Subject: Racing simulator with a moving cockpit, first units

Hello,

We are a start-up opening driver-training rooms. We need a one-seat racing simulator whose whole cockpit moves, with wheel, pedals, shifter and screens on board. The first units must be in front of paying drivers this season, then 30 a year. We can pay about €22,000 per unit in parts and labour.

Drivers weigh up to 120 kg. We want 500 mm of heave, ±30° of roll and pitch, and ±28° of yaw, each reached on its own. Heave should run at 0.4 m/s. A sliding tail must feel sudden, so yaw needs 100°/s through the middle of its travel.

The rooms are rented, dry and heated, with 3.0 m ceilings. Parked, the machine should stay within 2.0 × 2.0 m of floor and 1.9 m of height. It should weigh no more than 350 kg without the driver. Each room has one 230 V, 16 A socket; please stay within 3.35 kW.

People climb in wearing shoes: the entry step and the cockpit floor must each take 1,200 N. Expect 1,000 N on the brake pedal and 200 N on the shift lever.

Both the driver and the attendant need a stop button in reach. The stop functions should meet PL d of ISO 13849-1. A power cut must neither drop the driver nor leave him stuck up there.

We have already chosen three 30-inch monitors (664 × 412 mm, VESA 75, M4) and steering wheels with six M5 holes on a 70 mm circle.

Our builder is a sheet-metal and tube workshop. It has no money for dies or moulds, and one fitter assembles each machine.

Regards

---

**What the legs must carry**

1. **Carried mass.** A 120 kg driver and a cockpit estimated at 110 kg make 230 kg. I size for 300 kg, or 2.9 kN. Screens, wheel and pedals sit forward, so each front leg carries about 1,170 N at rest and each rear leg 360 N. Check: 2 × 1,170 × cos 8.1° + 2 × 360 × cos 33.6° = 2.9 kN. Hard moves take a leg to about 2,700 N.

**Keeping a 500 mm stroke under 1.9 m**

2. **The cockpit hangs between the legs.** The usual alternative is a platform on six legs. A leg with this stroke is at least 1,031 mm from foot joint to head joint when closed. Leaned at 30° under a platform, with its foot joint 58 mm above the ground, it would put the cockpit floor at 950 mm and the screen tops near 1.96 m. Hung between the legs, the floor lies at 678 mm and the screens end at 1,686 mm.

3. **Four legs, not six.** Four motions are asked for, and two more drives would eat into the price. Four legs alone leave two freedoms loose, so I lock them mechanically. The rear feet are hinges, which keep the tail in one transverse plane. The front legs stand on rod ends. A stay and link from each leg work a crank on a shared torsion shaft, so both legs lean alike and the nose stays centred. The shaft is 40 mm tube with 10 mm walls in split bronze saddles.

4. **Spacing sets the angles.** The front heads are 957 mm apart, so a 500 mm stroke difference gives asin(500/957) = 31° of roll. Front and rear heads are 939 mm apart lengthwise, which gives over 30° of pitch. In heave, the front legs' full stroke lifts the cockpit 502 mm. At 28° of yaw the tail stands 939 × sin 28° = 441 mm off centre. With the cockpit 200 mm up, the rear legs then measure 1,464 and 1,067 mm between joints, within their 1,031 to 1,531 mm.

**One drive for slow force and fast yaw**

5. **Screw and gear.** Each leg has a 25 × 25 mm ball screw, a 1:1 belt, a 2:1 bevel gearbox and a 1 kW servo motor. Rated force is 3.2 N m × 2 × 2π/0.025 m × 0.87 = 1,400 N, against 1,170 N at rest. Peak is 3,900 N, against 2,700 N. Without the gearbox the rated force would be 700 N, too little to hold a front leg.

6. **Yaw speed.** At 100°/s the tail moves at 1.745 × 0.939 = 1.64 m/s. With the rear legs leaning 33.6°, that asks 0.91 m/s of them. They run to 1.125 m/s at 5,400 rpm; motor and gearbox allow 6,000.

7. **Motor position.** In line below the screw, the 260 mm motor would lengthen the leg. It lies fore and aft beside the leg instead, under the side guard. The belt pulls 18 N m / 33 mm = 545 N at peak and may pull 1,330 N.

**Stopping, holding and coming down**

8. **The brake sits on the screw, after the belt.** A broken belt then cannot drop the driver. Its 12 N m holds 3.0 kN before friction. A second encoder on the screw's end shows when screw and motor part.

9. **A separate motion monitor** opens the stop circuit if the strokes leave their envelope or run too fast near an end. The motion controller alone could not be trusted with PL d. Polyurethane buffers catch what remains.

10. **Lowering.** A battery releases the brakes while a button is held. The drives short the motors, so the cockpit sinks slowly, at an estimated 20 mm/s.

**Joints that tilt 30°**

11. **Heads.** A rod end of this size tilts 15°, so it serves only at the front feet, which use 12°. The heads are forks, 12 mm pins and spindles in bushes. The front spindles are 20 mm and the tail's 25 mm, in 42CrMo4.

12. **Leg body.** This is a folded 3 mm channel with screwed covers. A closed tube would hide the belt and brake. The 35 mm chromed rod runs in a bush at the top and on a carriage with two guide bars. At full stroke these supports are still 245 mm apart, centre to centre.

**A cockpit people climb into**

13. **Frame.** Its main members are 40 × 40 × 3 mm tube, except at the tail. There a 35 mm hole for the spindle's sleeve would leave 2.5 mm each side, so the tail tie is 70 × 40 × 5 mm in S355.

14. **Step.** The left guard carries chequer plate over 6 × 15 mm ribs at 73 mm pitch. With a shoe on two ribs, each takes 600 N × 352/4 = 53 N m, or 235 MPa in S355. A shoe on one rib alone doubles that to 470 MPa, and the rib yields at 355. No rib may cross the front motor, which rises in yaw, so the guard's nose is a cantilever from two deeper beams.

15. **Controls.** 1,000 N at 146 mm above the brake's pivot puts 4.6 kN on its stop shaft, 32 mm from the pivot. Webs right beside each pedal keep that shaft from bending. The shifter's 14 mm rod sees about 300 MPa with 200 N at the lever's top, hence 42CrMo4.

16. **Screens.** VESA slots slide 2 mm each way to close the seams. The wings turn through 20° and clamp.

17. **Supply.** The controller slows all targets to keep the machine within 3.35 kW. One 28 mm hose carries power, video, sound and the stop loop to the cockpit.

**How it is made, at 30 a year without dies**

- Base and cockpit: sawn tube, drilled in jigs, welded and powder coated. Mitres and butt joints need no special sections.
- Legs, guards, housings: laser-cut and folded sheet. Deep shapes are split, as with the drive hood and its cheek.
- Screws into thin walls go into rivet nuts.
- Bearing blocks, guide housings and brake plates: milled aluminium, with related seats finished in one set-up.
- Spindles, sleeves, pins: turned bar.
- Bought: motors, gearboxes, screws, brakes, drives, safety devices, seat, harness, wheel base, pedal struts, screens.

**Order of assembly**

1. Weld and coat base, leg bodies and cockpit frame.
2. Fit the torsion shaft, fan housing, deck and cabinet.
3. On the bench, fit each leg's guide, screw unit and rod, then gearbox, belt and motor. The brake and the foot joint follow.
4. Set the legs on the base and connect the stays.
5. Wire up, then fit guards, lids and floor pans.
6. Hoist in the finished cockpit, pin four heads and connect the hose.
7. Teach the legs' zeros; test earth, stops and lowering.

For a belt change, the lower cover, the drive hood, the brake with its plate and encoder, and the gearbox's pulley come off. Both housing lids come off with the guards in place.

**Check against the brief**

The model below doesn't yet have the changes called for in this list. The step's ribs and nose, the attendant's stop button and the pricing hold up its release; the mass waits for the buyer's answer.

- Heave, roll, pitch, yaw ranges: met, each alone. Full roll and full yaw together are barred, because the tray would meet a front leg.
- Driver 120 kg: rated leg force met at rest. Peak to be tested, since the 2,700 N is an estimate.
- Heave 0.4 m/s: met except in the last 5 mm of stroke, where the legs slow down; the front legs hold rated force to 0.625 m/s.
- Yaw 100°/s in mid travel: met on leg speed. The legs slow down near their ends.
- Parked size: met. About 1.66 m long, 1.69 m high, and 1.72 m wide with wings folded in, 1.98 m with them opened.
- Ceiling 3.0 m: to be tested; combined moves are estimated to reach 2.4 m.
- Mass 350 kg: missed. The estimate is 400 kg; four full drives and the steel legs cost the difference. Can the buyer accept 400 kg? If not, 50 kg has to be found, first by working out leg bodies, covers and sheet housings in aluminium, at a higher price. In steel they weigh an estimated 90 kg, and equal thickness would save 90 × (1 − 2.7/7.85) = 59 kg; but such legs are a third as stiff, so their sway and welds must be checked before the change.
- Supply 3.35 kW: limited by control; to be tested.
- Step 1,200 N: missed where a shoe rests on one rib. The ribs must be 12 mm thick instead of 6, which brings that case down to 235 MPa, and the chequer plate's two rear screws must move clear of them; then to be tested. The step's ribs hold a shoe that rests on two of them; the guard's nose is the weak place. Its ribs and beams have to be worked out for 1,200 N at the tip, and thickened to suit.
- Floor 1,200 N: to be tested.
- Brake pedal and shifter: main parts calculated; whole load path to be tested. The brake reads travel, not force.
- Stop buttons: one on the dashboard, one on the cabinet's rear face. The belted driver's reach is to be tested. The attendant's is missed: his button sits about 0.2 m above the floor, where ISO 13850 asks for 0.6 to 1.7 m. It must move to a stand or the wall, in the same stop circuit.
- PL d and lowering: to be tested and validated.
- Monitors and wheel: met. The frames are drawn for 664 × 412 mm screens, with VESA 75 slots for M4; the wheel shaft has six M5 threads on a 70 mm circle.
- €22,000: not costed; parts and labour have to be priced before release. Four drives, stock tube and no dies serve it.
- First units this season: not shown; suppliers must be asked for delivery times.
- One fitter: not shown; assembly hours and each leg's weight for lifting have to be worked out.
- Known weakness: the slim rods let the cockpit sway sideways at an estimated 4 Hz at full height; to be tested.

design.py (build123d, millimetres) builds the pieces and their assembly, and ends with product, the parts list, where each made piece names the folder of its shop programs. Its other words: bodies: what moves as one, the first standing still; joins: how the copies of a body hold; joints: a tree, each at 0 in the pose drawn; stops: copies that meet at the end of a range; loops: pins that close a linkage; couples: gears, screws, belts and cables; followers: pushed along until they touch; springs: their two ends; cables: drawn only; order: each copy with the way it comes from, and how far; show: about six seconds of the product at work; carries: the load of its use; yearly: how many are made in a year; spec: the ratings, loads, sizes and flows of such a product; drives: what moves each axis; tools: tool points with their payload. Part 1 of 6:

FILE: design.py
"""Four-leg racing motion simulator. x runs aft, y to the driver's right, z up.

Four ball-screw legs carry a hanging cockpit. The rear pair is hinged in one transverse plane; the front pair stands on
rod ends, and a torsion shaft makes both lean alike. That leaves heave, roll, pitch and yaw.
"""

import math
from collections import defaultdict
from contextlib import contextmanager
from functools import cache

from build123d import *


FORE, AFT, LEFT, RIGHT, UP, DOWN = (Vector(v) for v in ((-1, 0, 0), (1, 0, 0), (0, -1, 0), (0, 1, 0), (0, 0, 1), (0, 0, -1)))
SIDES = {-1: "left", 1: "right"}
PITCH = {3: 0.5, 4: 0.7, 5: 0.8, 6: 1, 8: 1.25, 10: 1.5, 12: 1.75, 16: 2, 20: 1, 25: 1.5}
CLEAR = {3: 3.4, 4: 4.5, 5: 5.5, 6: 6.6, 8: 9, 10: 11, 12: 13.5}
SNUG_8 = 8.2  # hole for an M8 screw that also locates
RIVET_HOLE, RIVET_NUT_L = {4: 6, 5: 7, 6: 9}, {4: 8, 5: 9, 6: 11}  # every screw into a thin wall has a flush rivet nut
SLEEVE, SLEEVE_HOLE = (12, 1.5), 12.1  # welded through a hollow section and dressed flush, so that a bolt cannot crush it
WELDED_PLAY = 0.25  # of a pin in two walls that are welded on singly
LEAD_IN = 0.5  # chamfer at the mouth of every seat and reamed hole
TUBE_CORNER = 2  # inside radius of hollow sections

# Base: two side frames, joined by four raised cross members
BASE_L, BASE_W, FRAME_W = 1300, 1380, 425
SILL, SILL_WALL, SILL_Z = 45, 3, 35
SILL_TOP, DECK_Z = SILL_Z + SILL, SILL_Z + 2 * SILL
OUTER_Y, INNER_Y, END_X = BASE_W / 2 - SILL / 2, BASE_W / 2 - FRAME_W + SILL / 2, BASE_L / 2 - SILL / 2
BRIDGE_L, BRIDGE_MITRE = 700, 59
BEARER_L, BEARER_X, BEARER_HOLE = 600, (-238, 126), 11
BOX_SCREW_Y = 262
FEET_X, RIVET_NUT_D = (-572, 0, 572), 16
SILL_EARTH_X, FRAME_EARTH_X = 300, 20
PAN_T, PAN_Y, PAN_END_SCREW, PAN_SIDE_SCREW = 1.5, (292, 654), 97.5, (200, 300)
PAN_RELIEF = (366, 566, 434, 470)  # under a rear leg's drive hood, which comes down to the pan in full yaw
LUG_T, LUG_FOOT, LUG_R, LUG_GAP, LUG_STUB_L = 25, 84, 24, 135, 70
AXLE_D, AXLE_HEAD, AXLE_NUT = 25, (17, 8), (38, 7)  # the thread in the lug, and the lock nut behind it

# Legs. In a leg's own frame z runs along it, x across its width, y inboard
LEG_L, LEG_W, LEG_TOP_W, LEG_T, SHOULDER, SEAM = 995, 228, 88, 80, 660, 235
SHELL_T, COVER_T, FOOT_T, TOP_T, LIP = 3, 1.5, 10, 8, 18
BACK, BACK_IN = LEG_T / 2, LEG_T / 2 - SHELL_T
LIP_NOTCH = (776, 817)  # lets the bar clamps in
COVER_SCREWS, COVER_EDGE = ((20, 222), (248, 462, 645, 825, 974)), 15
REAR_X, REAR_Y, REAR_Z, REAR_LEAN, PIVOT_S, REAR_PIN_S = 484, 622, 138, 33.6, 42, 1073
FRONT_X, FRONT_Y, FRONT_Z, FRONT_LEAN, FRONT_PIN_S = -455, 633.5, 100, 8.1, 1101
STROKE, LEAD = 500, 25  # the strokes give 500 mm of heave, 30 degrees of roll and pitch, or 28 of yaw
LEG_RATED, LEG_PEAK = 1400, 3900  # 3.2 and 9 N m, through the 2:1 gearbox and the screw at 87 %; 300 kg ask 1170 N of a front leg at rest, 2700 N at most
FRONT_SPEED, REAR_SPEED = 625, 1125  # the rated force holds to 3000 rpm; for yaw, the rear legs, which bear 360 N at rest, go on to 5400 rpm and 770 N
ENVELOPE, ENVELOPE_TRIP = 550, 570  # limits of the four strokes together, see excursion(): the board keeps inside the first, the motion monitor stops the ride at the second
END_SPEED, SLOWING = 350, 4000  # d from an end of its stroke or from the envelope, a leg may run at sqrt(END_SPEED^2 + 2 SLOWING d): 1125 mm/s from 143 mm on
ROD_D, ROD_WALL, ROD_S, ROD_SCREWS = 35, 4, (282, 1005), (7, 23)
GUIDE_SCREW_X, GUIDE_SCREW_S = 29.5, (932, 972)
GUIDE_S, GUIDE_SIZE, GUIDE_BUSH, GUIDE_BORE = 922, (74, 62, 60), (39, 30), 37
WIPER_D = 45
BEARING_SCREWS, HOUSING_T, HOUSING_LIP = (24, 22), 13, 4  # a foot bearing stands out of its housing into the leg's wall
HOUSING_SINK = (11, 3.5)  # its screws' heads are sunk, so that the axle's lock nut and a hook spanner pass them
CLAMP_SCREW_X, CLAMP_SCREW_S = 29, (605, 647, 698, 740)  # on each leg's inner face
LARGE_BOLT, SMALL_SCREWS = (47, 628), 17

# Inside a leg, from the foot up
BRAKE_S, BRAKE_D, BRAKE_H, BRAKE_PCD, BRAKE_HUB, BRAKE_PILOT = 55, 70, 40, 56, (22, 40), (34, 2)
AIR_GAP, BRAKE_SHIM, BRAKE_KEY, FEELER_WINDOW = 0.2, (14, 20, 1), (5, 14), (16, 8)  # the shims take up 0.7 either way; the parts between magnet and disc scatter by 0.56
BRAKE_PLATE_T, BRAKE_PLATE_FRONT, PILLAR_X, PILLAR_D, PILLAR_SPIGOT, PILLAR_THREAD = 10, 24, 72, 16, (12, 5), (6, 16)
ENCODER, ENCODER_GAP, TARGET = (22, 23), 1, (20, 6)
BELT_S, BELT_W, BELT_CENTRES, BELT_PITCH, TEETH, PULLEY_RIM = 111, 20, 136, 8, 26, 3  # the belt pulls 545 N at the motor's peak, and may pull 1330 N
BELT_SLACK, BELT_TAKE_UP, GEAR_RATIO = 6, 2, 2
SHELF_S, SHELF_T, BLOCK_T, BLOCK_SIZE, CAP_T = 137, 8, 25, (164, 68), 4
BLOCK_S = SHELF_S + SHELF_T
BLOCK_SCREWS, CAP_SCREWS, PULLEY_RECESS = (70, 20), (14, 27), (19, 5)
THRUST, THRUST_SHOULDER = (20, 47, 20.6), 40  # bearing 3204
PIVOT, PIVOT_RING, PIVOT_BALL, PIVOT_SHOULDER = (20, 35, 16), 12, 29, 30  # spherical plain bearing GE 20
BEARING_SEAT, PIVOT_SEAT, AXLE_JOURNAL = 46.97, 34.97, 19.98  # N7 in aluminium; the axle slips in, g6
SCREW_D, SCREW_S, STEADY_L, JOURNAL_D, TAIL_D = 25, (BRAKE_S + BRAKE_HUB[0] + 1, 800), 14, 15, 14
NUT_S, NUT_FLANGE, NUT_D, NUT_L, NUT_PCD = 205, 12, 40, 70, 51
ARM_T, HOLDER_D, HOLDER_H, SOCKET = 10, 62, 85, 30
ARM_S = NUT_S + NUT_FLANGE
BAR_D, BAR_SEAT, BAR_X, BUFFER_H = 16, 16.03, 50, 40  # two buffers take 110 J in 17 mm, and a monitored overrun brings them 85 J; nothing else meets before 22 mm
CLAMP_S, CLAMP_SIZE, CLAMP_FOOT = 770, (25, 45, 40), (15, 10)
SWITCH_X, SWITCH_S, SWITCH_PITCH, SWITCH_SET = 49, (208, 736), 28, 2  # each stops its leg 3 mm past an end of the stroke, where the buffers begin
LEG_SOCKET_X, LEG_SOCKET_S, LEG_SOCKET_D, LEAD_WAY = 58, 60, 16, (95, -8)
MOUNT_T, MOUNT_W, MOUNT_TOP, MOUNT_L, GEARBOX_SCREW, DRAW_SCREW_S = 4, 108, 143, 136, 29.5, 159
GEARBOX, MOTOR_S, MOTOR_FACE, MOTOR_L, MOTOR_PCD = 72, 178, 64, 260, 90
MOTOR_PLUGS = (130, 165)
HOOD_S, HOOD_X, HOOD_DEPTH, HOOD_T, HOOD_LIP = (103, 231), (-72, 108), 150, 1.5, 68.5
HOOD_SCREWS_X, HOOD_SCREW_OUT, HOOD_END_SCREW = range(-63, 64, 42), 13, (82, 45)

# Front feet and stays
BALL_D, BALL_W, BALL_RING, STUD_D, STUD_COLLAR, STUD_THREAD = 28.5, 30, (32, 15), 16, 10, (10, 18)
BALL_OUT = STUD_COLLAR + BALL_W / 2
FOOT_BALL_X, STUD_PAD, SILL_COLLAR, SILL_SPIGOT = 35, (60, 40, 12), 4, 8
FOOT_TOE = 4  # the rod end is locked this far round its shank, in the middle of its swing: it then uses 12 of its 15 degrees
STAY_X, STAY_T, STAY_S, STAY_SCREWS, STAY_BAR = 97, 12, (82, 248), (96, 122, 208, 234), 14
STAY_BLOCK = (25, 20)
TIP_Y, TIP_Z, LINK_L, LINK_T, LINK_STEP = 338, 224, 69, 25, 50
ROCKER_X, ROCKER_Z, CRANK_T, COLLAR_T = -465, 103, 12, 6
TORSION_TUBE, TORSION_JOURNAL = (40, 10), 39.9
SADDLE_Y, SADDLE_SIZE, SADDLE_SCREW = 277, (80, 24), 29

# Heads
FORK_W, FORK_GAP, FORK_R, FORK_FLOOR, FORK_L, FORK_BORE, FORK_WINDOW = 38, 22, 16, 36, 56, 18, (8, 22)
PIN_D, EYE_D, EYE_END, EYE_FLAT, CROSS_FLAT = 12, 30, 15, 26, 24
SPINDLE_D, TAIL_SPINDLE_D, SPINDLE_FILLET = 20, 25, 2  # yaw bends the tail spindle to 80 MPa, peak drive to 143; with its fillet it endures 180
PLATE_T, PLATE_SIZE, PLATE_SCREWS = 10, {SPINDLE_D: (50, 40), TAIL_SPINDLE_D: (56, 44)}, {SPINDLE_D: (20, 12), TAIL_SPINDLE_D: (22, 14)}
SPINDLE_HOLE, BUSH_WALL, FLANGE_T, THRUST_T = {SPINDLE_D: 30, TAIL_SPINDLE_D: 35}, 1.5, 1.5, 1.5
END_WASHER, SLEEVE_PROUD, END_FLOAT = (10.5, 21.5, 5), 1, 0.2
YOKE_SIZE, YOKE_BELOW, YOKE_BORE = (46, 42), 24, 34

# Guards, fan housing, deck and cabinet
GUARD_T, GUARD_X, GUARD_Z, GUARD_Y, GUARD_KNEE, GUARD_HEM = 2, (-332, 360), 354, 666, 84, 38
GUARD_NOTCH = (118, 478)  # the front leg leans back into it
GUARD_SCREWS, GUARD_SCREW_Z, GUARD_TABS, GUARD_TAB_Y = (-316, -105, 105, 316), 54, (-175, 65), 287.5
GUARD_HOLE, GUARD_PITCH = 32, (48.6, 37)
TREAD_BAR, TREAD_PITCH = (30, 6, 0.25), 30  # the bars of the chequer plate are drawn low
RIB_T, RIB_DEPTH, GUARD_RIBS_X, TREAD_T = 6, 15, range(40, 360, 73), 5  # ribs bear a step anywhere on a guard
BEAM_DEPTH, GUARD_BEAMS_X = 30, (-106, -33)  # no rib may cross the front motor, which rises in yaw: two beams behind it carry the nose
NOSE_RIB_DEPTH, NOSE_RIBS_Y, EDGE_BAR = 25, (382, 452), (20, 5)
TREAD_X, TREAD_Y, TREAD_SCREWS = (-330, 212), (345, 656), ((-310, 362), (-184, 640), (194, 362), (194, 640))
HOSE_X, HOSE_Z, HOSE_D = 238, 296, 28
CASE_T, LID_T = 2, 1.5
FAN_HALF, FAN_NOSE, FAN_CREST, FAN_TAIL, FAN_CHIN = 298, (-807, 298), (-560, 331), (-241, 304), -780
FAN_PANEL_X, FAN_PANEL_LEAN, FAN_Y, FAN_UP, FAN_PITCH, FAN_TABS = -750, 9, (-219, -73, 73, 219), 84, 105, (-700, -360)
FAN_BLEND, TAB_Z, FAN_RING = 700, 145, (114, 126, 3)
DRIVE_X, DRIVE_SIZE, DRIVE_SCREW, DRIVE_Y = -630, (150, 60, 165), 60, (-195, -73, 73, 195)
RESISTOR_X, RESISTOR_SIZE, RESISTOR_LIFT, RESISTOR_SCREW = (-345, -290), (40, 185, 80), 10, 101
SHIELD_X, SHIELD_HALF, SHIELD_TOP, SHIELD_SCREWS = (-380, -256), 120, 232, ((-365, -295), 128)
FLOOR_VENTS_X, FLOOR_VENT = range(-365, -268, 16), (8, 10, 80)  # the resistors' hot air leaves downward: a slot's width and its ends
BOARD_X, BOARD_SIZE, BOARD_T, BOARD_HOLES, STANDOFF = -440, (80, 140), 1.6, (35, 65), 8
BOARD_PLUGS = {"supply": (-28, 46), "host": (-28, 14), "bus": (-28, -20), "fans": (-28, -48)}
EARTH_STUDS, TRAY_EARTH, HOOD_EARTH, LID_EARTH = ((-500, 150), (300, 215)), (-110, -90), (90, 265), (175, -260)
STRIP_AT, LANES, STRIP_SCREW = (-65, 322.5, 104), ((15, 8), (40, 6), (65, 6)), 70  # where the legs' cables pass a sill
ENTRY_Y, ENTRY_PORT, ENTRY_T, ENTRY_SCREWS, ENTRY_Z = 195, (110, 85), 8, (-270, 45), (150, 190)  # where cables enter the fan housing
ENTRY_LANES, ENTRY_WAYS = (7, 21, 35), {"watch": (-234, 5), "mains": (-210, 9), "stop": (-185, 8), "host": (165, 4), "supply": (183, 6), "chassis earth": (201, 3), "hood earth": (219, 3), "lowering": (237, 6)}
PORT_D, BELLY_PORT = 50, (40, 0)
WOOFER_X, WOOFER_HALF, WOOFER_TOP, WOOFER_SCREWS = (-227, 86), 135, 460, ((-180, 60), 100)
DECK_HALF, DECK_SCREW_Y = 170, 152
CABINET_X, CABINET_HALF, CABINET_TOP = (128, 642), 302, 252
LID_LIP, LID_SCREWS = (230, 18), (13, 200)  # the lid is screwed from above; it lifts 20 and slides out aft
BUTTON_Y, BUTTON_Z, BUTTON_HOLE = 267, (175, 227), 22.3
COMPUTER, COMPUTER_Z, COMPUTER_SCREWS = (300, 440, 88), 145, ((370, 560), 190)
RAIL_X, RAIL_L, RAIL_SCREWS, FILTER_AT = 245, 430, (-178, 178), (245, -245)
BATTERY_AT, BATTERY_SIZE, BATTERY_SCREW = (500, 253), (130, 54, 110), 73
GLAND_AT, GLAND_SIZE, GLAND_PORT, GLAND_SCREWS, GLAND_PITCH = (220, 190), (142, 58, 12), (112, 36), (64, 20), 18  # where cables leave the cabinet, one on each side
GLAND_WAYS = {-1: ({"stop": 8, "mains": 9, "watch": 5},),  # the cables in each row of a frame, from below and from the inside
              1: ({"woofer mains": 5, "frame earth": 4, "hose earth": 3, "hose mains": 8, "hose stop": 4, "hose video": 8}, {"sound": 4, "host": 4, "supply": 6, "chassis earth": 3, "hood earth": 3, "lowering": 6})}
INLET_AT, BREAKER_AT = (-278, 160), (-240, 172)  # on the rear face, where they are reached from outside the machine
INLET_CUT, BREAKER_CUT = (32.4, 24.8), (22.2, 44.6)  # IEC 60320 C20; rocker breaker

# Cockpit frame: the centre line of each side runs through these corners
TUBE, TUBE_WALL, RAIL_Y = 40, 3, 242
TAIL_TIE = (70, TUBE, 5)  # it bears the whole tail beside the spindle's hole: 90 MPa at the legs' 2700 N
SIDE_LINE = ((-935, 1682), (-935, 1012), (-690, 796), (230, 796), (318, 1059), (REAR_X + TAIL_TIE[0] / 2, 1059))
POST_X, RAIL_Z, TAIL_Z = SIDE_LINE[0][0], SIDE_LINE[2][1], SIDE_LINE[4][1]
RAIL_TOP, BETWEEN = RAIL_Z + TUBE / 2, 2 * RAIL_Y - TUBE
SEAT_TIES_X, NOSE_TIE_Z, TOP_TIE_Z, TOP_TIE = (-200, 150), 1077, 1620, (30, 60, 2)
STRUT_X, ARM_Y, ARM_END, DASH_Z = -523, 415, 35, 1145
GUSSET_T = 4
TRAY_T, TRAY_Y, TRAY_LEAN, TRAY_Z, TRAY_X, TRAY_HOLE, TRAY_PITCH = 3, 228, 15, 676, (-970, 170), 27, (35, 30)
TRAY_KEEL, FLOOR_T, FLOOR_PORT = ((-165, -136, 163, 205), 618), 2, (-95, 0)
FLOOR_RIB, FLOOR_RIBS_X = (25, 30, 1.5), (-955, -774, -638, -494, -350)  # they bear the pedals and the driver's step
HUB_X, HUB_SIZE, HUB_SCREWS, HUB_PORT = 60, (220, 228, 58), (70, 90), (6, 140, 646)
INPUT_AT, INPUT_SIZE, INPUT_SCREW = (-180, 100), (80, 56, 24), 28
SEAT_X, SEAT_HALF, SEAT_BOLT, SEAT_BOLT_Z, SEAT_DIP, BRACKET_T = -72, 228, 112, 862, (40, 34), 3
SEAT_T, SEAT_BEND = 5, 7.5  # of the seat's brackets and anchor plate, which bear the driver at 2.3 g
SEAT_BEARER, RUNNER_Y, RUNNER, SLIDE_X, SEAT_TRAVEL = (40, 12), 180, (36, 22), (-200, 205), 150  # the seat stands at the rear end of its runners
LAP_X, LAP_Z, SHOULDER_ANCHOR_Y, STRAP = 98, 932, 85, (42, 3)
ANCHOR_X, ANCHOR_Z, ANCHOR_FEET = (72, 217), 846, (100, 190)
SEAT_SLOT = (70, 1416)
WHEEL_AT, WHEEL_TILT, WHEEL_D, WHEEL_PCD = (-340, 0, 1258), 8, 304, 70
WHEEL_BASE_X, WHEEL_BASE_HALF, WHEEL_PLATE_T, WHEEL_SCREWS = -660, 110, 6, ((-482, -428), 70)
WHEEL_STACK = (-62, -46, -32, -12, -8, -3)  # along the column: base, flange, paddles, spokes, boss, its face
COWL_T, COWL_PEAK, COWL_NOSE, COWL_HIP = 1.5, (-506, 130, 1262), (-912, 212, 1046), (-549, 384, 1200)
BELLY_Z, COWL_SCREWS = (1132, 1008), (0.12, 0.37, 0.65, 0.93)
DASH_STOP, DASH_KEY, DASH_SCREWS, MOUSE_AT = (312, 1189), (-211, 1189), (-340, -160, 160, 340), (-635, 225)
PEDAL_Y, PEDAL_W, PEDAL_T, PEDAL_SWING, SHAFT_D, SIDE_PLAY = (-135, 0, 135), 37.5, 3, 15, 12, 0.5
PEDAL_PIVOT, PEDAL_BAR, PEDAL_STOP, PEDAL_EYE, PEDAL_LEAN = (-822, 706), (-950, 716), (32, 155), (-850, 796), 8
PEDAL_WEB, PEDAL_BASE_X, PEDAL_SCREWS = (19, -14, 116), (-938, -800), ((-925, 68), (-809, 32), (-809, 103))
SHIFT_AT, SHIFT_BOX, SHIFT_SWING, SHIFT_TOP = (-250, 852), (170, 87, 36, 68), 8, 1289  # the box: long, wide, above and below the pivot
SHIFT_BLOCK, SHIFT_SPRING, SPRING_SEAT, SHIFT_SWITCH = (25, 80, 28, 60), 44, (19, 4), (38.5, 20)  # the switches trip at 5.7 degrees
DETENT, DETENT_BALL, DETENT_SLOT, DETENT_Z = (10, 19), 6, 4, -50  # two plungers click the lever into its middle, and their drag stops its rebound at 3.6 degrees
SHIFT_ROD_D, SHIFT_SOCKET, GRIP_D, GRIP_L, STRUT_COLLAR = 14, (14.05, 20), 25, 115, 17
PEDAL_COILS, BRAKE_COILS, SHIFTER_COILS = (2, 16, 16, 104), (3, 18, 17, 99), (2.5, 18, 12, 84)  # wire, outside, active coils and free length
SPEAKER_Y, SPEAKER_SCREWS, SPEAKER_RISE, FRONT_SPEAKER_Z, SPEAKER_T = 324, 8, 42, 1068, 4

# Screens, each with a VESA 75 mount
SCREEN, SCREEN_X, SCREEN_Z, WING_ANGLE, WING_OPEN, VESA = (664, 20, 412), -870, 1480, 39, 20, 75
PICTURE, SCREEN_PAD, VESA_SLOT = (641, 401), 3, 2  # 30 inches at 16:10; the pad on its back; how far it slides each way to close a seam
STILE, SCREEN_RAIL, SCREEN_TUBE_T, SCREEN_WALL, STILE_AT, VESA_PLATE = 40, 30, 25, 1.5, 260, (105, 3)
HINGE_Y, HINGE_Z, HINGE_LOCK, LEAF_T = 367, (1317, 1652), 40, 4
HINGE_PLATE, HINGE_SCREWS = (42, 58, 3), (284, 9)

# Seat: each section is its back (x, z), its rim (x, z), its half width, how square it is, and the thickness of its padding
SEAT = (
    ((-304, 858), (-304, 915), 190, 4, 30),
    ((-262, 828), (-258, 944), 222, 6, 92),
    ((-183, 822), (-183, 972), 226, 6, 104),
    ((-60, 822), (-90, 993), 226, 6, 84),
    ((80, 822), (-5, 1002), 226, 6, 64),
    ((188, 846), (55, 1016), 228, 5, 56),
    ((250, 931), (105, 1056), 228, 4, 46),
    ((295, 1040), (142, 1116), 228, 3.2, 44),
    ((333, 1135), (170, 1180), 232, 2.6, 42),
    ((357, 1240), (170, 1246), 256, 2.1, 40),
    ((366, 1320), (160, 1316), 284, 1.9, 38),
    ((369, 1385), (192, 1381), 282, 1.9, 36),
    ((370, 1440), (240, 1438), 236, 2, 34),
    ((371, 1492), (283, 1490), 172, 2.2, 32),
    ((374, 1550), (308, 1550), 136, 2.4, 32),
    ((376, 1596), (318, 1596), 108, 2.6, 32),
)
HEAD_ROLL = (SEAT[-1], ((375, 1618), (323, 1618), 88, 2.6, 28), ((373, 1636), (328, 1636), 58, 2.6, 22), ((369, 1646), (334, 1646), 31, 2.6, 13))
SEAT_SHELL_T, SEAT_ROLL, SEAT_EDGING, SEAT_RELIEF = 5, 26, (11, 5), 4  # the edging: how far round a section it reaches, in degrees, and its thickness
SEAT_RIB, SEAT_SEAMS = (1228, 1238), (3, 5, 7, 9)  # the rib across the back; the sections at which the padding is stitched
SEAT_CREASES = (((55, 1580), (42, 1510), (30, 1455)), ((60, 1212), (112, 1170), (130, 1090)))  # on y and z: the ridges behind the head, and the arch under the rib


# Sizes that follow from those above


def sin(degrees):
    return math.sin(math.radians(degrees))


def cos(degrees):
    return math.cos(math.radians(degrees))


def tan(degrees):
    return math.tan(math.radians(degrees))


def heading(a, b):
    return math.degrees(math.atan2(b[1] - a[1], b[0] - a[0]))


def polar(r, angle, centre=(0, 0)):
    return centre[0] + r * cos(angle), centre[1] + r * sin(angle)


def grid(xs, ys):
    return [(x, y) for x in xs for y in ys]


def corners(x, y):
    return grid((-x, x), (-y, y))


def rectangle(x0, x1, y0, y1, r=0):
    return [(x0, y0, r), (x1, y0, r), (x1, y1, r), (x0, y1, r)]


def hexagon(across_flats):
    return [polar(across_flats / 2 / cos(30), a) for a in range(0, 360, 60)]


def mirrored(half):
    """A whole outline from its half at +x."""
    return [*half, *((-p[0], *p[1:]) for p in reversed(half))]


def honeycomb(x, y, columns, rows, pitch):
    """Rows of hole centres; every other row is half a pitch in and one hole shorter."""
    return [(x + (i + j % 2 / 2) * pitch[0], y + j * pitch[1]) for j in range(rows) for i in range(columns - j % 2)]


def half_leg(s):
    return LEG_W / 2 - max(s - SHOULDER, 0) * (LEG_W - LEG_TOP_W) / 2 / (LEG_L - SHOULDER)


def excursion(front_left, front_right, rear_left, rear_right):
    """Roll, and yaw with pitch, as differences of the strokes. The cockpit stays 20 clear of every leg up to 600, and touches none under 700."""
    return abs(front_left - front_right) + math.hypot(rear_left - rear_right, (front_left + front_right - rear_left - rear_right) / 2)


def leg_place(front, side):
    foot = Pos(FRONT_X, side * FRONT_Y, FRONT_Z) if front else Pos(REAR_X, side * REAR_Y, REAR_Z)
    return foot * Rot(side * (FRONT_LEAN if front else REAR_LEAN), 0, 0) * Rot(0, 0, 90 + 90 * side) * Pos(0, 0, 0 if front else -PIVOT_S)


def point(place, *xyz):
    return (place * Pos(*xyz)).position


def turned_by(place, way):
    return point(place, Vector(way)) - place.position


def facing(at, way, x=None):
    """A place whose z points that way."""
    return Location(Plane(origin=Vector(at), z_dir=Vector(way), x_dir=x and Vector(x)))


FRONT_HEAD, REAR_HEAD = point(leg_place(True, 1), 0, 0, FRONT_PIN_S), point(leg_place(False, 1), 0, 0, REAR_PIN_S)
STUD_AXIS = Vector(0, cos(FRONT_LEAN), sin(FRONT_LEAN))  # outward, square to the parked right leg
SILL_OUT = SILL_COLLAR + BALL_W / 2
FOOT_BALL = Vector(FRONT_X + FOOT_BALL_X, OUTER_Y - SILL / 2 - STUD_PAD[2] - SILL_OUT * STUD_AXIS.Y, SILL_Z + SILL / 2)
TIP = Vector(FRONT_X - STAY_X, TIP_Y, TIP_Z)
FOOT_BALL_IN_LEG, TIP_IN_LEG = (point(leg_place(True, 1).inverse(), p) for p in (FOOT_BALL, TIP))
ARM_Z = FRONT_HEAD.Z
STRUT_LEAN = 90 - heading((RAIL_Y, RAIL_TOP), (ARM_Y, ARM_Z - TUBE / 2))
SLEEVE_L = TUBE + 2 * PLATE_T + SLEEVE_PROUD
SPINDLE_L = SLEEVE_L + 2 * FLANGE_T + END_FLOAT
EYE_T = FORK_GAP - 0.2
EYE_REACH = FRONT_HEAD.Y - ARM_Y - TUBE / 2 - PLATE_T - FLANGE_T
YOKE_ABOVE = TAIL_Z - TUBE / 2 - PLATE_T - FLANGE_T - REAR_HEAD.Z
PEDAL_HALF = PEDAL_Y[-1] + PEDAL_W / 2 + SIDE_PLAY
FRAME_DEPTH = SCREEN[1] + SCREEN_TUBE_T
HOLDER_S = ARM_S + ARM_T
CAP_S = BLOCK_S + BLOCK_T
NUT_HOLES = [polar(NUT_PCD / 2, a) for a in (45, 135, 225, 315)]
BRAKE_PLATE_S, TARGET_S = BRAKE_S - BRAKE_PLATE_T, BRAKE_S + BRAKE_HUB[0] - TARGET[1]
ENCODER_S, ENCODER_SCREW = TARGET_S - ENCODER_GAP - ENCODER[1], (BRAKE_PLATE_T - BRAKE_PILOT[1]) / 2
PILLARS, PILLAR_SEAT = [(k * PILLAR_X, 0) for k in SIDES], (PILLAR_SPIGOT[0], PILLAR_SPIGOT[1] + 0.5)
GUIDE_HOLES = grid((-GUIDE_SCREW_X, GUIDE_SCREW_X), GUIDE_SCREW_S)
SMALL_SCREW_S = [LARGE_BOLT[1] + k * SMALL_SCREWS for k in SIDES]
SWITCH_SCREWS = [s + k * SWITCH_PITCH / 2 for s in SWITCH_S for k in SIDES]
BRAKE_HOLES = [polar(BRAKE_PCD / 2, a) for a in (90, 210, 330)]
MOTOR_HOLES = [polar(MOTOR_PCD / 2, a) for a in (45, 135, 225, 315)]
WHEEL_HOLES = [polar(WHEEL_PCD / 2, a) for a in range(30, 360, 60)]
PAN_MIDDLE = (OUTER_Y + INNER_Y) / 2
PAN_HOLES = [*corners(END_X, PAN_END_SCREW), *((k * PAN_SIDE_SCREW[0], PAN_SIDE_SCREW[1] - PAN_MIDDLE) for k in (-1, 1))]
COVER_HOLES = [[(k * (half_leg(s) - COVER_EDGE), s) for s in row for k in (-1, 1)] for row in COVER_SCREWS]
CLAMP_HOLES = grid((-CLAMP_SCREW_X, CLAMP_SCREW_X), CLAMP_SCREW_S)
HOOD_HOLES = {hand: grid(HOOD_SCREWS_X, (HOOD_S[0] - HOOD_SCREW_OUT, HOOD_S[1] + HOOD_SCREW_OUT)) + [(-hand * HOOD_END_SCREW[0], sum(HOOD_S) / 2 + k * HOOD_END_SCREW[1]) for k in SIDES] for hand in SIDES}


# Features that many pieces share. Each works on the part that is being built.


def outline_of(plane, outline, holes=(), windows=(), slots=()):
    """A sketch. A corner is (x, y) or (x, y, radius); holes are (diameter, centres), slots (width, points along the slot)."""
    with BuildSketch(plane) as sketch:
        for k, loop in enumerate((outline, *windows) if outline else ()):
            Polygon(*(p[:2] for p in loop), align=None, mode=Mode.SUBTRACT if k else Mode.ADD)
            for x, y, r in (p for p in loop if len(p) > 2 and p[2]):
                fillet(sketch.vertices().sort_by_distance((x, y, 0))[0], r)
        for d, centres in holes:
            with Locations(*centres):
                Circle(d / 2, mode=Mode.SUBTRACT)
        for width, path in slots:
            SlotArc(Edge.make_three_point_arc(*path) if len(path) == 3 else Edge.make_line(*path), width, mode=Mode.SUBTRACT if outline else Mode.ADD)
    return sketch.sketch


def wall(plane, t, outline, holes=(), windows=(), slots=(), mode=Mode.ADD):
    """A flat wall, t thick, on the plane's upper side."""
    extrude(outline_of(plane, outline, holes, windows, slots), amount=t, dir=plane.z_dir, mode=mode)


def fold(plane, t, a, b, angle, r=None):
    """A bend of inside radius r, or else t, along a wall's edge from a to b, up for a positive angle. Gives the plane of the wall that follows it, to the left of that edge."""
    start, end = plane.from_local_coords(a), plane.from_local_coords(b)
    along, up, r = (end - start).normalized(), plane.z_dir, r or t
    axis = Axis(start + up * (r + t if angle > 0 else -r), along * math.copysign(1, angle))
    revolve(Face(Wire.make_polygon([start, end, end + up * t, start + up * t])), axis, abs(angle))
    swing = Axis((0, 0, 0), axis.direction)
    return Plane(axis.position + (start - axis.position).rotate(swing, abs(angle)), x_dir=along, z_dir=up.rotate(swing, abs(angle)))


def setback(t, angle):
    """From the outer corner of a bend to where its flat ends."""
    return 2 * t * tan(abs(angle) / 2)


def inset(outline, by):
    """An anticlockwise outline with its k-th edge moved inward by by[k]."""
    spots = [Vector(p[0], p[1]) for p in outline]
    ways = [(b - a).normalized() for a, b in zip(spots, spots[1:] + spots[:1])]
    starts = [p + UP.cross(way) * by.get(k, 0) for k, (p, way) in enumerate(zip(spots, ways))]
    return [tuple(starts[k] + ways[k] * ((starts[k - 1] - starts[k]).cross(ways[k - 1]).Z / ways[k].cross(ways[k - 1]).Z))[:2] for k in range(len(spots))]


def on(plane, *spots):
    """Where points of the piece lie on that wall."""
    return [(*tuple(plane.to_local_coords(Vector(p[:3] if isinstance(p, tuple) else p)))[:2], *(p[3:] if isinstance(p, tuple) else ())) for p in spots]


def peg(d, length, way, *spots, mode=Mode.ADD):
    with Locations(*(facing(p, way) for p in spots)):
        Cylinder(d / 2, length, align=(Align.CENTER, Align.CENTER, Align.MIN), mode=mode)


def drill(d, depth, way, *spots):
    peg(d, depth, way, *spots, mode=Mode.SUBTRACT)


def blind_thread(d, depth):
    """Radius and depth down a blind tapped hole: thread, three pitches of core hole, drill point."""
    core, floor = round(d - PITCH[d], 1) / 2, depth + 3 * PITCH[d]
    return [(d / 2, 0), (d / 2, depth), (core, depth), (core, floor), (0, floor + core * tan(31))]


def tap(d, depth, way, *spots):
    for p in spots:
        spin([(0, 0), *blind_thread(d, depth)], facing(p, way), Mode.SUBTRACT)


def lead_in(d, way, *spots):
    """Chamfers the mouths of holes that run that way from these spots."""
    for p in spots:
        spin([(0, 0), (d / 2 + LEAD_IN, 0), (d / 2, LEAD_IN), (0, LEAD_IN)], facing(p, way), Mode.SUBTRACT)


def ream(d, depth, way, *spots):
    """Through holes with a lead-in at both ends."""
    drill(d, depth, way, *spots)
    lead_in(d, way, *spots)
    lead_in(d, -way, *(Vector(p) + way * depth for p in spots))


def rod_profile(d, length):
    return [(0, 0), (d / 2 - LEAD_IN, 0), (d / 2, LEAD_IN), (d / 2, length - LEAD_IN), (d / 2 - LEAD_IN, length), (0, length)]


def spin(profile, place=Location(), mode=Mode.ADD):
    """A profile of (radius, z), revolved about the place's z."""
    frame = Plane(place)
    revolve(outline_of(Plane(frame.origin, x_dir=frame.x_dir, z_dir=-frame.y_dir), profile), Axis(frame.origin, frame.z_dir), mode=mode)


def block(x0, x1, y0, y1, z0, z1, mode=Mode.ADD):
    with Locations(((x0 + x1) / 2, (y0 + y1) / 2, (z0 + z1) / 2)):
        Box(abs(x1 - x0), abs(y1 - y0), abs(z1 - z0), mode=mode)


def tube(w, h, t, length, start=0, end=0):
    """A hollow section along x, w wide and h high, with its ends mitred by start and end."""
    with BuildSketch(Plane.YZ.offset(-w)) as section:
        RectangleRounded(w, h, t + TUBE_CORNER)
        RectangleRounded(w - 2 * t, h - 2 * t, TUBE_CORNER, mode=Mode.SUBTRACT)
    extrude(section.sketch, amount=length + 2 * w)
    split(bisect_by=Plane((0, 0, 0), z_dir=(1, -tan(start), 0)))
    split(bisect_by=Plane((length, 0, 0), z_dir=(-1, tan(end), 0)))


def ring(bore, outside, width, z=0):
    spin(rectangle(bore / 2, outside / 2, z, z + width))


def at_z(z, spots):
    return [(x, y, z) for x, y in spots]


def at_y(y, spots):
    return [(x, y, z) for x, z in spots]


def at_x(x, spots):
    return [(x, y, z) for y, z in spots]


def seen_from_above(z):
    """The plane at z whose walls grow downward."""
    return Plane((0, 0, z), x_dir=AFT, z_dir=DOWN)


def side_view(y):
    """The plane at y on which a point reads (x, z). Its walls grow toward -y."""
    return Plane.XZ.offset(-y)


# The base


@cache
def make_outer_sill():
    with BuildPart() as part:
        tube(SILL, SILL, SILL_WALL, 2 * END_X, 45, -45)
        drill(RIVET_NUT_D, SILL_WALL, UP, *((END_X + x, 0, -SILL / 2) for x in FEET_X))
        drill(RIVET_HOLE[5], SILL_WALL, RIGHT, *((END_X + x, -SILL / 2, GUARD_SCREW_Z - SILL_Z - SILL / 2) for x in GUARD_SCREWS))
    return part.part


def inner_sill(side):
    """It runs aft on the right, forward on the left."""
    with BuildPart() as part:
        tube(SILL, SILL, SILL_WALL, 2 * END_X, 45, -45)
        drill(RIVET_HOLE[5], SILL_WALL, DOWN, *((END_X + side * x, GUARD_TAB_Y - INNER_Y, SILL / 2) for x in GUARD_TABS))
        drill(RIVET_HOLE[5], SILL_WALL, UP, *((END_X + k * PAN_SIDE_SCREW[0], PAN_SIDE_SCREW[1] - INNER_Y, -SILL / 2) for k in (-1, 1)))
        drill(RIVET_HOLE[5], SILL_WALL, LEFT, *((END_X + side * STRIP_AT[0] + k * STRIP_SCREW, SILL / 2, 0) for k in (-1, 1)))
        drill(RIVET_HOLE[6], SILL_WALL, LEFT, *((END_X + k * SILL_EARTH_X, SILL / 2, 0) for k in SIDES))
        if side > 0:
            drill(RIVET_HOLE[6], SILL_WALL, DOWN, (END_X + FRAME_EARTH_X, 0, SILL / 2))
        drill(SLEEVE_HOLE, SILL, DOWN, *((END_X + side * ROCKER_X + k * SADDLE_SCREW, SADDLE_Y - INNER_Y, SILL / 2) for k in (-1, 1)))
    return part.part


@cache
def make_inner_sill_left():
    return inner_sill(-1)


@cache
def make_inner_sill_right():
    return inner_sill(1)


@cache
def make_end_sill():
    length = OUTER_Y - INNER_Y
    with BuildPart() as part:
        tube(SILL, SILL, SILL_WALL, length, 45, -45)
        drill(RIVET_HOLE[5], SILL_WALL, UP, *((length / 2 + k * PAN_END_SCREW, 0, -SILL / 2) for k in (-1, 1)))
    return part.part


@cache
def make_bridge():
    """The raised cross member at each end; its y points up."""
    with BuildPart() as part:
        tube(SILL, SILL, SILL_WALL, BRIDGE_L, BRIDGE_MITRE, -BRIDGE_MITRE)
        drill(RIVET_HOLE[5], SILL_WALL, LEFT, *((BRIDGE_L / 2 + k * BOX_SCREW_Y, SILL / 2, 0) for k in (-1, 1)))
    return part.part


@cache
def make_bridge_cap():
    with BuildPart() as part:
        wall(Plane.XY, CASE_T, rectangle(-39, 39, -21, 21, 4))
    return part.part


@cache
def make_bearer():
    """Carries the fan housing, the deck and the cabinet"""
    with BuildPart() as part:
        tube(SILL, SILL, SILL_WALL, BEARER_L)
        drill(RIVET_HOLE[5], SILL_WALL, DOWN, *((BEARER_L / 2 + k * y, across, SILL / 2) for k in (-1, 1) for y, across in ((BOX_SCREW_Y, BEARER_HOLE), (DECK_SCREW_Y, -BEARER_HOLE))))
    return part.part


@cache
def make_lug_stub():
    """Carries the front lug of a rear leg"""
    with BuildPart() as part:
        tube(SILL, SILL, SILL_WALL, LUG_STUB_L)
    return part.part


def plain_tube(size, length):
    with BuildPart() as part:
        peg(size[0], length, AFT, (0, 0, 0))
        drill(size[0] - 2 * size[1], length, AFT, (0, 0, 0))
    return part.part


@cache
def make_sill_sleeve():
    return plain_tube(SLEEVE, SILL)


STRIP_OUT = STRIP_AT[1] + 4 - INNER_Y - SILL / 2


@cache
def make_cable_strip():
    """Grips the six cables of two legs; it lies on y = 0. Its two halves and their rubber inserts are drawn as one"""
    half, out, z = STRIP_SCREW + 10, STRIP_OUT, STRIP_AT[2]
    with BuildPart() as part:
        wall(side_view(out), out, rectangle(-half, half, SILL_Z + 10, SILL_TOP), holes=[(CLEAR[5], [(k * STRIP_SCREW, SILL_Z + SILL / 2) for k in SIDES])])
        wall(side_view(out), 8, mirrored([(half, SILL_TOP), (half, z + 12, 5)]), holes=[(d + 0.4, [(-x, z), (x, z)]) for x, d in LANES])
    return part.part


@cache
def make_earth_lug():
    with BuildPart() as part:
        wall(Plane.XY, 1, [(-6, -6, 5.9), (6, -6, 3), (10, -3), (22, -3), (22, 3), (10, 3), (6, 6, 3), (-6, 6, 5.9)], holes=[(6.4, [(0, 0)])])
        peg(6, 10, AFT, (12, 0, 3.5))
    return part.part


@cache
def make_toothed_washer():
    with BuildPart() as part:
        ring(6.4, 11, 0.7)
        with PolarLocations(5.5, 8):
            Box(2.4, 1.6, 2, mode=Mode.SUBTRACT)
    return part.part


@cache
def make_pivot_lug():
    """Tapped M25 x 1.5 for its axle."""
    foot, apex = SILL_TOP - REAR_Z, 80
    with BuildPart() as part:
        wall(Plane.XY, LUG_T, [(-LUG_FOOT / 2, foot), (LUG_FOOT / 2, foot), (0, apex, LUG_R - 1)])
        ream(AXLE_D, LUG_T, UP, (0, 0, 0))
    return part.part


AXLE_START, AXLE_SHOULDER = LEG_W / 2 - SHELL_T - 1, PIVOT[2] - 1
AXLE_L, AXLE_CORE = LUG_GAP + LUG_T - AXLE_START, AXLE_D / 2 - 1
AXLE_END, HEAD_R = AXLE_L + AXLE_HEAD[1], math.ceil(AXLE_HEAD[0] / 2 / cos(30))
FOOT_AXLE = [(0, 0), (9.5, 0), (AXLE_JOURNAL / 2, 0.5), (AXLE_JOURNAL / 2, AXLE_SHOULDER), (AXLE_CORE, AXLE_SHOULDER), (AXLE_D / 2, AXLE_SHOULDER + 1), (AXLE_D / 2, AXLE_L - 1), (AXLE_CORE, AXLE_L),
             (HEAD_R, AXLE_L), (HEAD_R, AXLE_END - 1), (HEAD_R - 1, AXLE_END), (0, AXLE_END)]


@cache
def make_foot_axle():
    """It is screwed through its lug until its shoulder meets the bearing. The lock nut then takes the play out of the thread, so that it can neither walk nor rock."""
    with BuildPart() as part:
        spin(FOOT_AXLE)
        wall(Plane.XY.offset(AXLE_L), AXLE_HEAD[1], rectangle(-AXLE_D, AXLE_D, -AXLE_D, AXLE_D), windows=[hexagon(AXLE_HEAD[0])], mode=Mode.SUBTRACT)
    return part.part


@cache
def make_axle_nut():
    outside, high = AXLE_NUT
    with BuildPart() as part:
        ring(AXLE_D, outside, high)
        with PolarLocations(outside / 2, 4):
            Box(4, 5, 2 * high, mode=Mode.SUBTRACT)
    return part.part


STUD_SEAT = STUD_COLLAR + BALL_W - 0.2
BALL_STUD = [(0, 0), (13.5, 0), (14, 0.5), (14, STUD_COLLAR - 1), (13, STUD_COLLAR), (7.99, STUD_COLLAR), (7.99, STUD_SEAT - 0.5), (7.5, STUD_SEAT), (0, STUD_SEAT)]


@cache
def make_ball_stud():
    """Welded to a stay or a crank; it carries a link's ball or its bushes."""
    with BuildPart() as part:
        spin(BALL_STUD)
        tap(*STUD_THREAD, DOWN, (0, 0, STUD_SEAT))
    return part.part


SILL_SEAT = SILL_COLLAR + BALL_W - 0.2
SILL_STUD = [(0, -SILL_SPIGOT), (7.4, -SILL_SPIGOT), (7.9, 0.5 - SILL_SPIGOT), (7.9, 0), (14, 0), (14, SILL_COLLAR - 1), (13, SILL_COLLAR), (7.99, SILL_COLLAR), (7.99, SILL_SEAT - 0.5), (7.5, SILL_SEAT), (0, SILL_SEAT)]
PAD_DROP, PAD_DEPTH = 3, STUD_PAD[2] / cos(FRONT_LEAN)


@cache
def make_sill_stud():
    """Carries a front leg. Its spigot sits in the pad, and its collar is welded all round"""
    with BuildPart() as part:
        spin(SILL_STUD)
        tap(*STUD_THREAD, DOWN, (0, 0, SILL_SEAT))
    return part.part


@cache
def make_stud_pad():
    """A wedge that sets the stud square to the leg. It is welded along the sill's corners, so that the top and bottom walls take the moment"""
    long, high, _ = STUD_PAD
    edges = [k * high / 2 - PAD_DROP for k in SIDES]
    with BuildPart() as part:
        wall(Plane.YZ.offset(-long / 2), long, [*((y, -PAD_DEPTH - y * tan(FRONT_LEAN)) for y in edges), (edges[1], 0), (edges[0], 0)])
        drill(STUD_D, 2 * PAD_DEPTH, DOWN, (0, 0, 0))
        lead_in(STUD_D, DOWN, (0, 0, 0))
    return part.part


@cache
def make_floor_pan():
    """Turned over, it fits the other side."""
    x0, x1, y0, y1 = PAN_RELIEF
    with BuildPart() as part:
        wall(Plane.XY, PAN_T, rectangle(-END_X - 12, END_X + 12, PAN_Y[0] - PAN_MIDDLE, PAN_Y[1] - PAN_MIDDLE, 8), holes=[(CLEAR[5], PAN_HOLES)], windows=[rectangle(x0, x1, y0 - PAN_MIDDLE, y1 - PAN_MIDDLE, 8)])
    return part.part


@cache
def make_rivet_nut():
    with BuildPart() as part:
        spin([(6, -1.5), (11, -1.5), (11, 0), (RIVET_NUT_D / 2, 0), (RIVET_NUT_D / 2, 20), (6, 20)])
    return part.part


@cache
def make_flush_rivet_nut(d):
    """Its sunk rim, and the bulge behind the wall, are left out"""
    with BuildPart() as part:
        ring(d, RIVET_HOLE[d], RIVET_NUT_L[d], -RIVET_NUT_L[d])
    return part.part

@cache
def make_levelling_foot():
    with BuildPart() as part:
        spin([(0, 0), (28, 0), (28, 4), (20, 9), (9, 11), (9, 14), (0, 14)])
    return part.part


@cache
def make_foot_stud():
    with BuildPart() as part:
        spin([(0, 14), (8, 14), (8, 19), (6, 19), (6, 62), (0, 62)])
    return part.part


# The torsion shaft that makes both front legs lean alike


TORSION_L, JOURNAL_L = 2 * TIP_Y + CRANK_T, TIP_Y + CRANK_T / 2 - SADDLE_Y + SADDLE_SIZE[1] / 2 + 0.3


@cache
def make_torsion_tube():
    """Both ends are ground as far as the collars, 0.1 under the saddles' bore."""
    d, t = TORSION_TUBE
    with BuildPart() as part:
        peg(TORSION_JOURNAL, TORSION_L, AFT, (0, 0, 0))
        peg(d, TORSION_L - 2 * JOURNAL_L, AFT, (JOURNAL_L, 0, 0))
        drill(d - 2 * t, TORSION_L, AFT, (0, 0, 0))
    return part.part


@cache
def make_torsion_plug():
    """Its ribs are left out"""
    bore = TORSION_TUBE[0] / 2 - TORSION_TUBE[1]
    with BuildPart() as part:
        spin([(bore - 2, -12), (bore - 0.5, -12), (bore, -11), (bore, 0), (bore + 3, 0), (bore + 2, 1.5), (0, 1.5), (0, -1), (bore - 2, -1)])
    return part.part


@cache
def make_torsion_collar():
    with BuildPart() as part:
        ring(TORSION_TUBE[0] + 0.3, 52, COLLAR_T)
    return part.part


@cache
def make_crank():
    reach, rise = TIP.X + BALL_OUT - ROCKER_X, TIP_Z - LINK_L - ROCKER_Z
    with BuildPart() as part:
        wall(Plane.XY, CRANK_T, [(32, -32, 28), (32, 18, 30), (reach + 24, rise + 16, 15), (reach, rise + 16), (reach, rise - 16), (-20, -32, 30)], holes=[(TORSION_JOURNAL + 0.3, [(0, 0)])])
    return part.part


@cache
def make_saddle():
    """Half of a split bronze bearing; its joint face lies at y = 0. It finds its line on the shaft before its bolts are tightened."""
    length, width = SADDLE_SIZE
    with BuildPart() as part:
        wall(Plane.XY.offset(-width / 2), width, rectangle(-length / 2, length / 2, SILL_TOP - ROCKER_Z, 0), holes=[(TORSION_TUBE[0], [(0, 0)])])
        drill(CLEAR[8], ROCKER_Z - SILL_TOP, LEFT, (-SADDLE_SCREW, 0, 0), (SADDLE_SCREW, 0, 0))
    return part.part


LINK_SEAT, LINK_W = BALL_RING[0] - 0.04, BALL_W - 0.8
LINK_OUTLINE = mirrored([(LINK_W / 2, -LINK_L - 15, 3), (LINK_W / 2, -LINK_STEP), (21, -20), (21, 30, 4)])


@cache
def make_link():
    """Its ball lies at the origin, its pin below at -y."""
    with BuildPart() as part:
        wall(Plane.XY.offset(-LINK_T / 2), LINK_T, LINK_OUTLINE, holes=[(LINK_SEAT, [(0, 0)])])
        for k in (-1, 1):
            block(-25, 25, -LINK_STEP, 35, k * BALL_RING[1] / 2, k * LINK_T, Mode.SUBTRACT)
        lead_in(LINK_SEAT, DOWN, (0, 0, BALL_RING[1] / 2))
        lead_in(LINK_SEAT, UP, (0, 0, -BALL_RING[1] / 2))
        ream(STUD_D + 2, LINK_W, AFT, (-LINK_W / 2, -LINK_L, 0))
    return part.part


@cache
def make_stay():
    """Drawn on the leg's y and z."""
    tip = polar(-BALL_OUT, FRONT_LEAN, (TIP_IN_LEG.Y, TIP_IN_LEG.Z))
    outline = [(BACK, STAY_S[0]), (BACK + 26, STAY_S[0]), polar(15, FRONT_LEAN - 90, tip), polar(15, FRONT_LEAN + 90, tip), (BACK + 26, STAY_S[1]), (BACK, STAY_S[1])]
    window = [(*corner, 4) for corner in inset([outline[1], polar(40, FRONT_LEAN, tip), outline[4]], {0: STAY_BAR, 1: STAY_BAR})]
    with BuildPart() as part:
        wall(Plane.XY.offset(-STAY_T / 2), STAY_T, outline, windows=[window])
        tap(6, 16, AFT, *((BACK, s, 0) for s in STAY_SCREWS))
    return part.part


STAY_BLOCK_AT, STAY_BLOCK_R = (LEG_W / 2 - SHELL_T - STAY_BLOCK[0] / 2, BACK_IN - STAY_BLOCK[1] / 2), SHELL_T + 0.5


@cache
def make_stay_block():
    """Welded to back, side wall and shelf in the leg's corner, so that the stay pulls on the side wall and not on the flat back"""
    w, d = STAY_BLOCK
    with BuildPart() as part:
        wall(Plane.XY, STAY_S[1] - STAY_S[0], rectangle(-w / 2, w / 2, -d / 2, d / 2, STAY_BLOCK_R))
        drill(CLEAR[6], d, RIGHT, *((STAY_X - STAY_BLOCK_AT[0], -d / 2, s - STAY_S[0]) for s in STAY_SCREWS))
    return part.part


@cache
def make_joint_ball():
    """The inner ring of a spherical plain bearing, with its misalignment spacers."""
    with BuildPart() as part:
        Sphere(BALL_D / 2)
        peg(19, BALL_W, UP, (0, 0, -BALL_W / 2))
        drill(STUD_D, BALL_W, UP, (0, 0, -BALL_W / 2))
    return part.part


@cache
def make_link_bearing():
    with BuildPart() as part:
        Cylinder(BALL_RING[0] / 2, BALL_RING[1])
        Sphere(BALL_D / 2 + 0.04, mode=Mode.SUBTRACT)
    return part.part


@cache
def make_rod_end():
    with BuildPart() as part:
        peg(42, BALL_RING[1], RIGHT, (0, -BALL_RING[1] / 2, 0))
        peg(16, 48, UP, (0, 0, 18))
        Sphere(BALL_D / 2 + 0.04, mode=Mode.SUBTRACT)
    return part.part


# Guards


def guard(side):
    t, (x0, x1) = GUARD_T, GUARD_X
    sill, inner = BASE_W / 2 + t, INNER_Y + SILL / 2
    lean = heading((GUARD_KNEE, GUARD_Y), (GUARD_Z, sill))
    edge, notch = GUARD_Y - setback(t, 90 - lean), x0 + GUARD_NOTCH[0]
    slope = math.dist((GUARD_Y, GUARD_Z), (sill, GUARD_KNEE)) - setback(t, 90 - lean) - setback(t, lean)
    top = seen_from_above(GUARD_Z)
    with BuildPart() as part:
        holes = [p for p in honeycomb(x0 + 54, 362, 13, 8, GUARD_PITCH) if (p[0] > notch + 22 or p[1] < GUARD_NOTCH[1] - 22) and min(math.dist(p, q) for q in TREAD_SCREWS) > 24]
        wall(top, t, on(top, *at_z(GUARD_Z, [(x0, -inner - 2 * t), (x1, -inner - 2 * t), (x1, -edge), (notch, -edge), (notch, -GUARD_NOTCH[1]), (x0, -GUARD_NOTCH[1])])),
             holes=[(GUARD_HOLE, holes), (RIVET_HOLE[4], TREAD_SCREWS)] if side < 0 else [(GUARD_HOLE, holes)])
        outer = fold(top, t, (notch, edge), (x1, edge), 90 - lean)
        wall(outer, t, rectangle(x0 - notch, x1 - notch, 0, slope), holes=[(GUARD_HOLE, honeycomb(x0 - notch + 56, 43, 13, 6, GUARD_PITCH))])
        hem = fold(outer, t, (x0 - notch, slope), (x1 - notch, slope), lean)
        wall(hem, t, rectangle(0, x1 - x0, 0, GUARD_KNEE - GUARD_HEM), holes=[(CLEAR[5], on(hem, *((x, -sill, GUARD_SCREW_Z) for x in GUARD_SCREWS)))])
        web = fold(top, t, (x1, inner + 2 * t), (x0, inner + 2 * t), 90)
        low = GUARD_Z - SILL_TOP - 4 * t
        tabs = [(x1 - x - 20, x1 - x + 20) for x in reversed(GUARD_TABS)]
        holes = [p for p in honeycomb(56, 42, 13, 4, GUARD_PITCH) if math.dist(p, (x1 - HOSE_X, GUARD_Z - 2 * t - HOSE_Z)) > 48]
        wall(web, t, [(0, 0), (x1 - x0, 0), (x1 - x0, low - 50), (tabs[1][1] + 10, low - 50), (tabs[1][1], low), (tabs[1][0], low), (tabs[1][0] - 10, low - 70, 10),
                      (tabs[0][1] + 10, low - 70, 10), (tabs[0][1], low), (tabs[0][0], low), (tabs[0][0] - 10, low - 50), (0, low - 50)],
             holes=[(GUARD_HOLE, holes), (32.5, on(web, (HOSE_X, -inner, HOSE_Z)))])
        for (a, b), x in zip(tabs, reversed(GUARD_TABS)):
            tab = fold(web, t, (a, low), (b, low), -90)
            wall(tab, t, rectangle(0, b - a, 0, 32), holes=[(CLEAR[5], on(tab, (x, -GUARD_TAB_Y, SILL_TOP)))])
        if side > 0:
            mirror(about=Plane.XZ, mode=Mode.REPLACE)
    return part.part


@cache
def make_guard_left():
    return guard(-1)


@cache
def make_guard_right():
    return guard(1)


GUARD_RIB_Y, GUARD_UNDER = INNER_Y + SILL / 2 + GUARD_T, GUARD_Z - GUARD_T
GUARD_SLANT = (BASE_W / 2 + GUARD_T - GUARD_Y) / (GUARD_Z - GUARD_KNEE)
GUARD_INSIDE = GUARD_Y + GUARD_T * GUARD_SLANT - GUARD_T * math.hypot(1, GUARD_SLANT)
NOSE_RIB_L, BACKING_RIB_L = GUARD_BEAMS_X[0] - RIB_T / 2 - GUARD_X[0] - 1, GUARD_BEAMS_X[1] - GUARD_BEAMS_X[0] - RIB_T
EDGE_BAR_Y = NOSE_RIBS_Y[1] + RIB_T / 2
EDGE_BAR_L = GUARD_Y - 2 * GUARD_T - EDGE_BAR_Y


def cross_rib(depth):
    """It hangs from y = 0 and butts against the guard's web and its leaning face; its corners clear their bends."""
    span, snipe = GUARD_INSIDE - GUARD_RIB_Y, GUARD_T + 1
    with BuildPart() as part:
        wall(Plane.XY.offset(-RIB_T / 2), RIB_T, [(0, -depth), (span + depth * GUARD_SLANT, -depth), (span + snipe * GUARD_SLANT, -snipe), (span - snipe, 0), (snipe, 0), (0, -snipe)])
    return part.part


@cache
def make_guard_rib():
    return cross_rib(RIB_DEPTH)


@cache
def make_guard_beam():
    return cross_rib(BEAM_DEPTH)


@cache
def make_nose_rib():
    with BuildPart() as part:
        wall(Plane.XY.offset(-RIB_T / 2), RIB_T, [(0, -NOSE_RIB_DEPTH), (NOSE_RIB_L / 4, -NOSE_RIB_DEPTH), (NOSE_RIB_L, -2 * EDGE_BAR[1]), (NOSE_RIB_L, 0), (0, 0)])
    return part.part


@cache
def make_backing_rib():
    """It carries a nose rib on to the second beam."""
    with BuildPart() as part:
        wall(Plane.XY.offset(-RIB_T / 2), RIB_T, rectangle(0, BACKING_RIB_L, -NOSE_RIB_DEPTH, 0))
    return part.part


@cache
def make_edge_bar():
    """It lies flat under the rear edge of the notch, 4 mm above the motor at its highest."""
    with BuildPart() as part:
        block(0, EDGE_BAR_L, -EDGE_BAR[0] / 2, EDGE_BAR[0] / 2, -EDGE_BAR[1] / 2, EDGE_BAR[1] / 2)
    return part.part


@cache
def make_tread_plate():
    (x0, x1), (y0, y1), notch = TREAD_X, TREAD_Y, GUARD_X[0] + GUARD_NOTCH[0]
    long, wide, high = TREAD_BAR
    field = grid(range(x0 + 16, x1 - 15, TREAD_PITCH), range(y0 + 17, y1 - 15, TREAD_PITCH))
    bars = [(x, y) for x, y in field if (x > notch + 15 or y < GUARD_NOTCH[1] - 15) and min(math.dist((x, y), p) for p in TREAD_SCREWS) > 20]
    with BuildPart() as part:
        wall(Plane.XY, TREAD_T, [(x0, -y0, 6), (x0, -GUARD_NOTCH[1], 6), (notch, -GUARD_NOTCH[1]), (notch, -y1, 6), (x1, -y1, 6), (x1, -y0, 6)],
             holes=[(CLEAR[4], [(x, -y) for x, y in TREAD_SCREWS])])
        with BuildSketch(Plane.XY.offset(TREAD_T)):
            with Locations(*(Pos(x, -y) * Rot(0, 0, 45 + 90 * ((x + y) // TREAD_PITCH % 2)) for x, y in bars)):
                Polygon((-long / 2, 0), (0, -wide / 2), (long / 2, 0), (0, wide / 2), align=None)
        extrude(amount=high)
    return part.part


# Fan housing, deck and cabinet

FAN_PANEL = Plane((FAN_PANEL_X - 2 * CASE_T * cos(FAN_PANEL_LEAN), 0, DECK_Z + 2 * CASE_T * (1 - sin(FAN_PANEL_LEAN))), x_dir=RIGHT, z_dir=(cos(FAN_PANEL_LEAN), 0, sin(FAN_PANEL_LEAN)))
DRIVE_HOLES = grid((DRIVE_X - DRIVE_SCREW, DRIVE_X + DRIVE_SCREW), DRIVE_Y)
FAN_CASE_HOLES = grid((-END_X, BEARER_X[0] - BEARER_HOLE), (-BOX_SCREW_Y, BOX_SCREW_Y))
CABINET_HOLES = grid((BEARER_X[1] + BEARER_HOLE, END_X), (-BOX_SCREW_Y, BOX_SCREW_Y))
DECK_HOLES = grid((BEARER_X[0] + BEARER_HOLE, BEARER_X[1] - BEARER_HOLE), (-DECK_SCREW_Y, DECK_SCREW_Y))
WOOFER_HOLES = grid(WOOFER_SCREWS[0], (-WOOFER_SCREWS[1], WOOFER_SCREWS[1]))
COMPUTER_HOLES = grid(COMPUTER_SCREWS[0], (-COMPUTER_SCREWS[1], COMPUTER_SCREWS[1]))
FILTER_HOLES = [(FILTER_AT[0] + k * 40, FILTER_AT[1]) for k in (-1, 1)]
ENTRY_HOLES = [(ENTRY_SCREWS[0], side * ENTRY_Y + k * ENTRY_SCREWS[1]) for side, k in grid(SIDES, SIDES)]
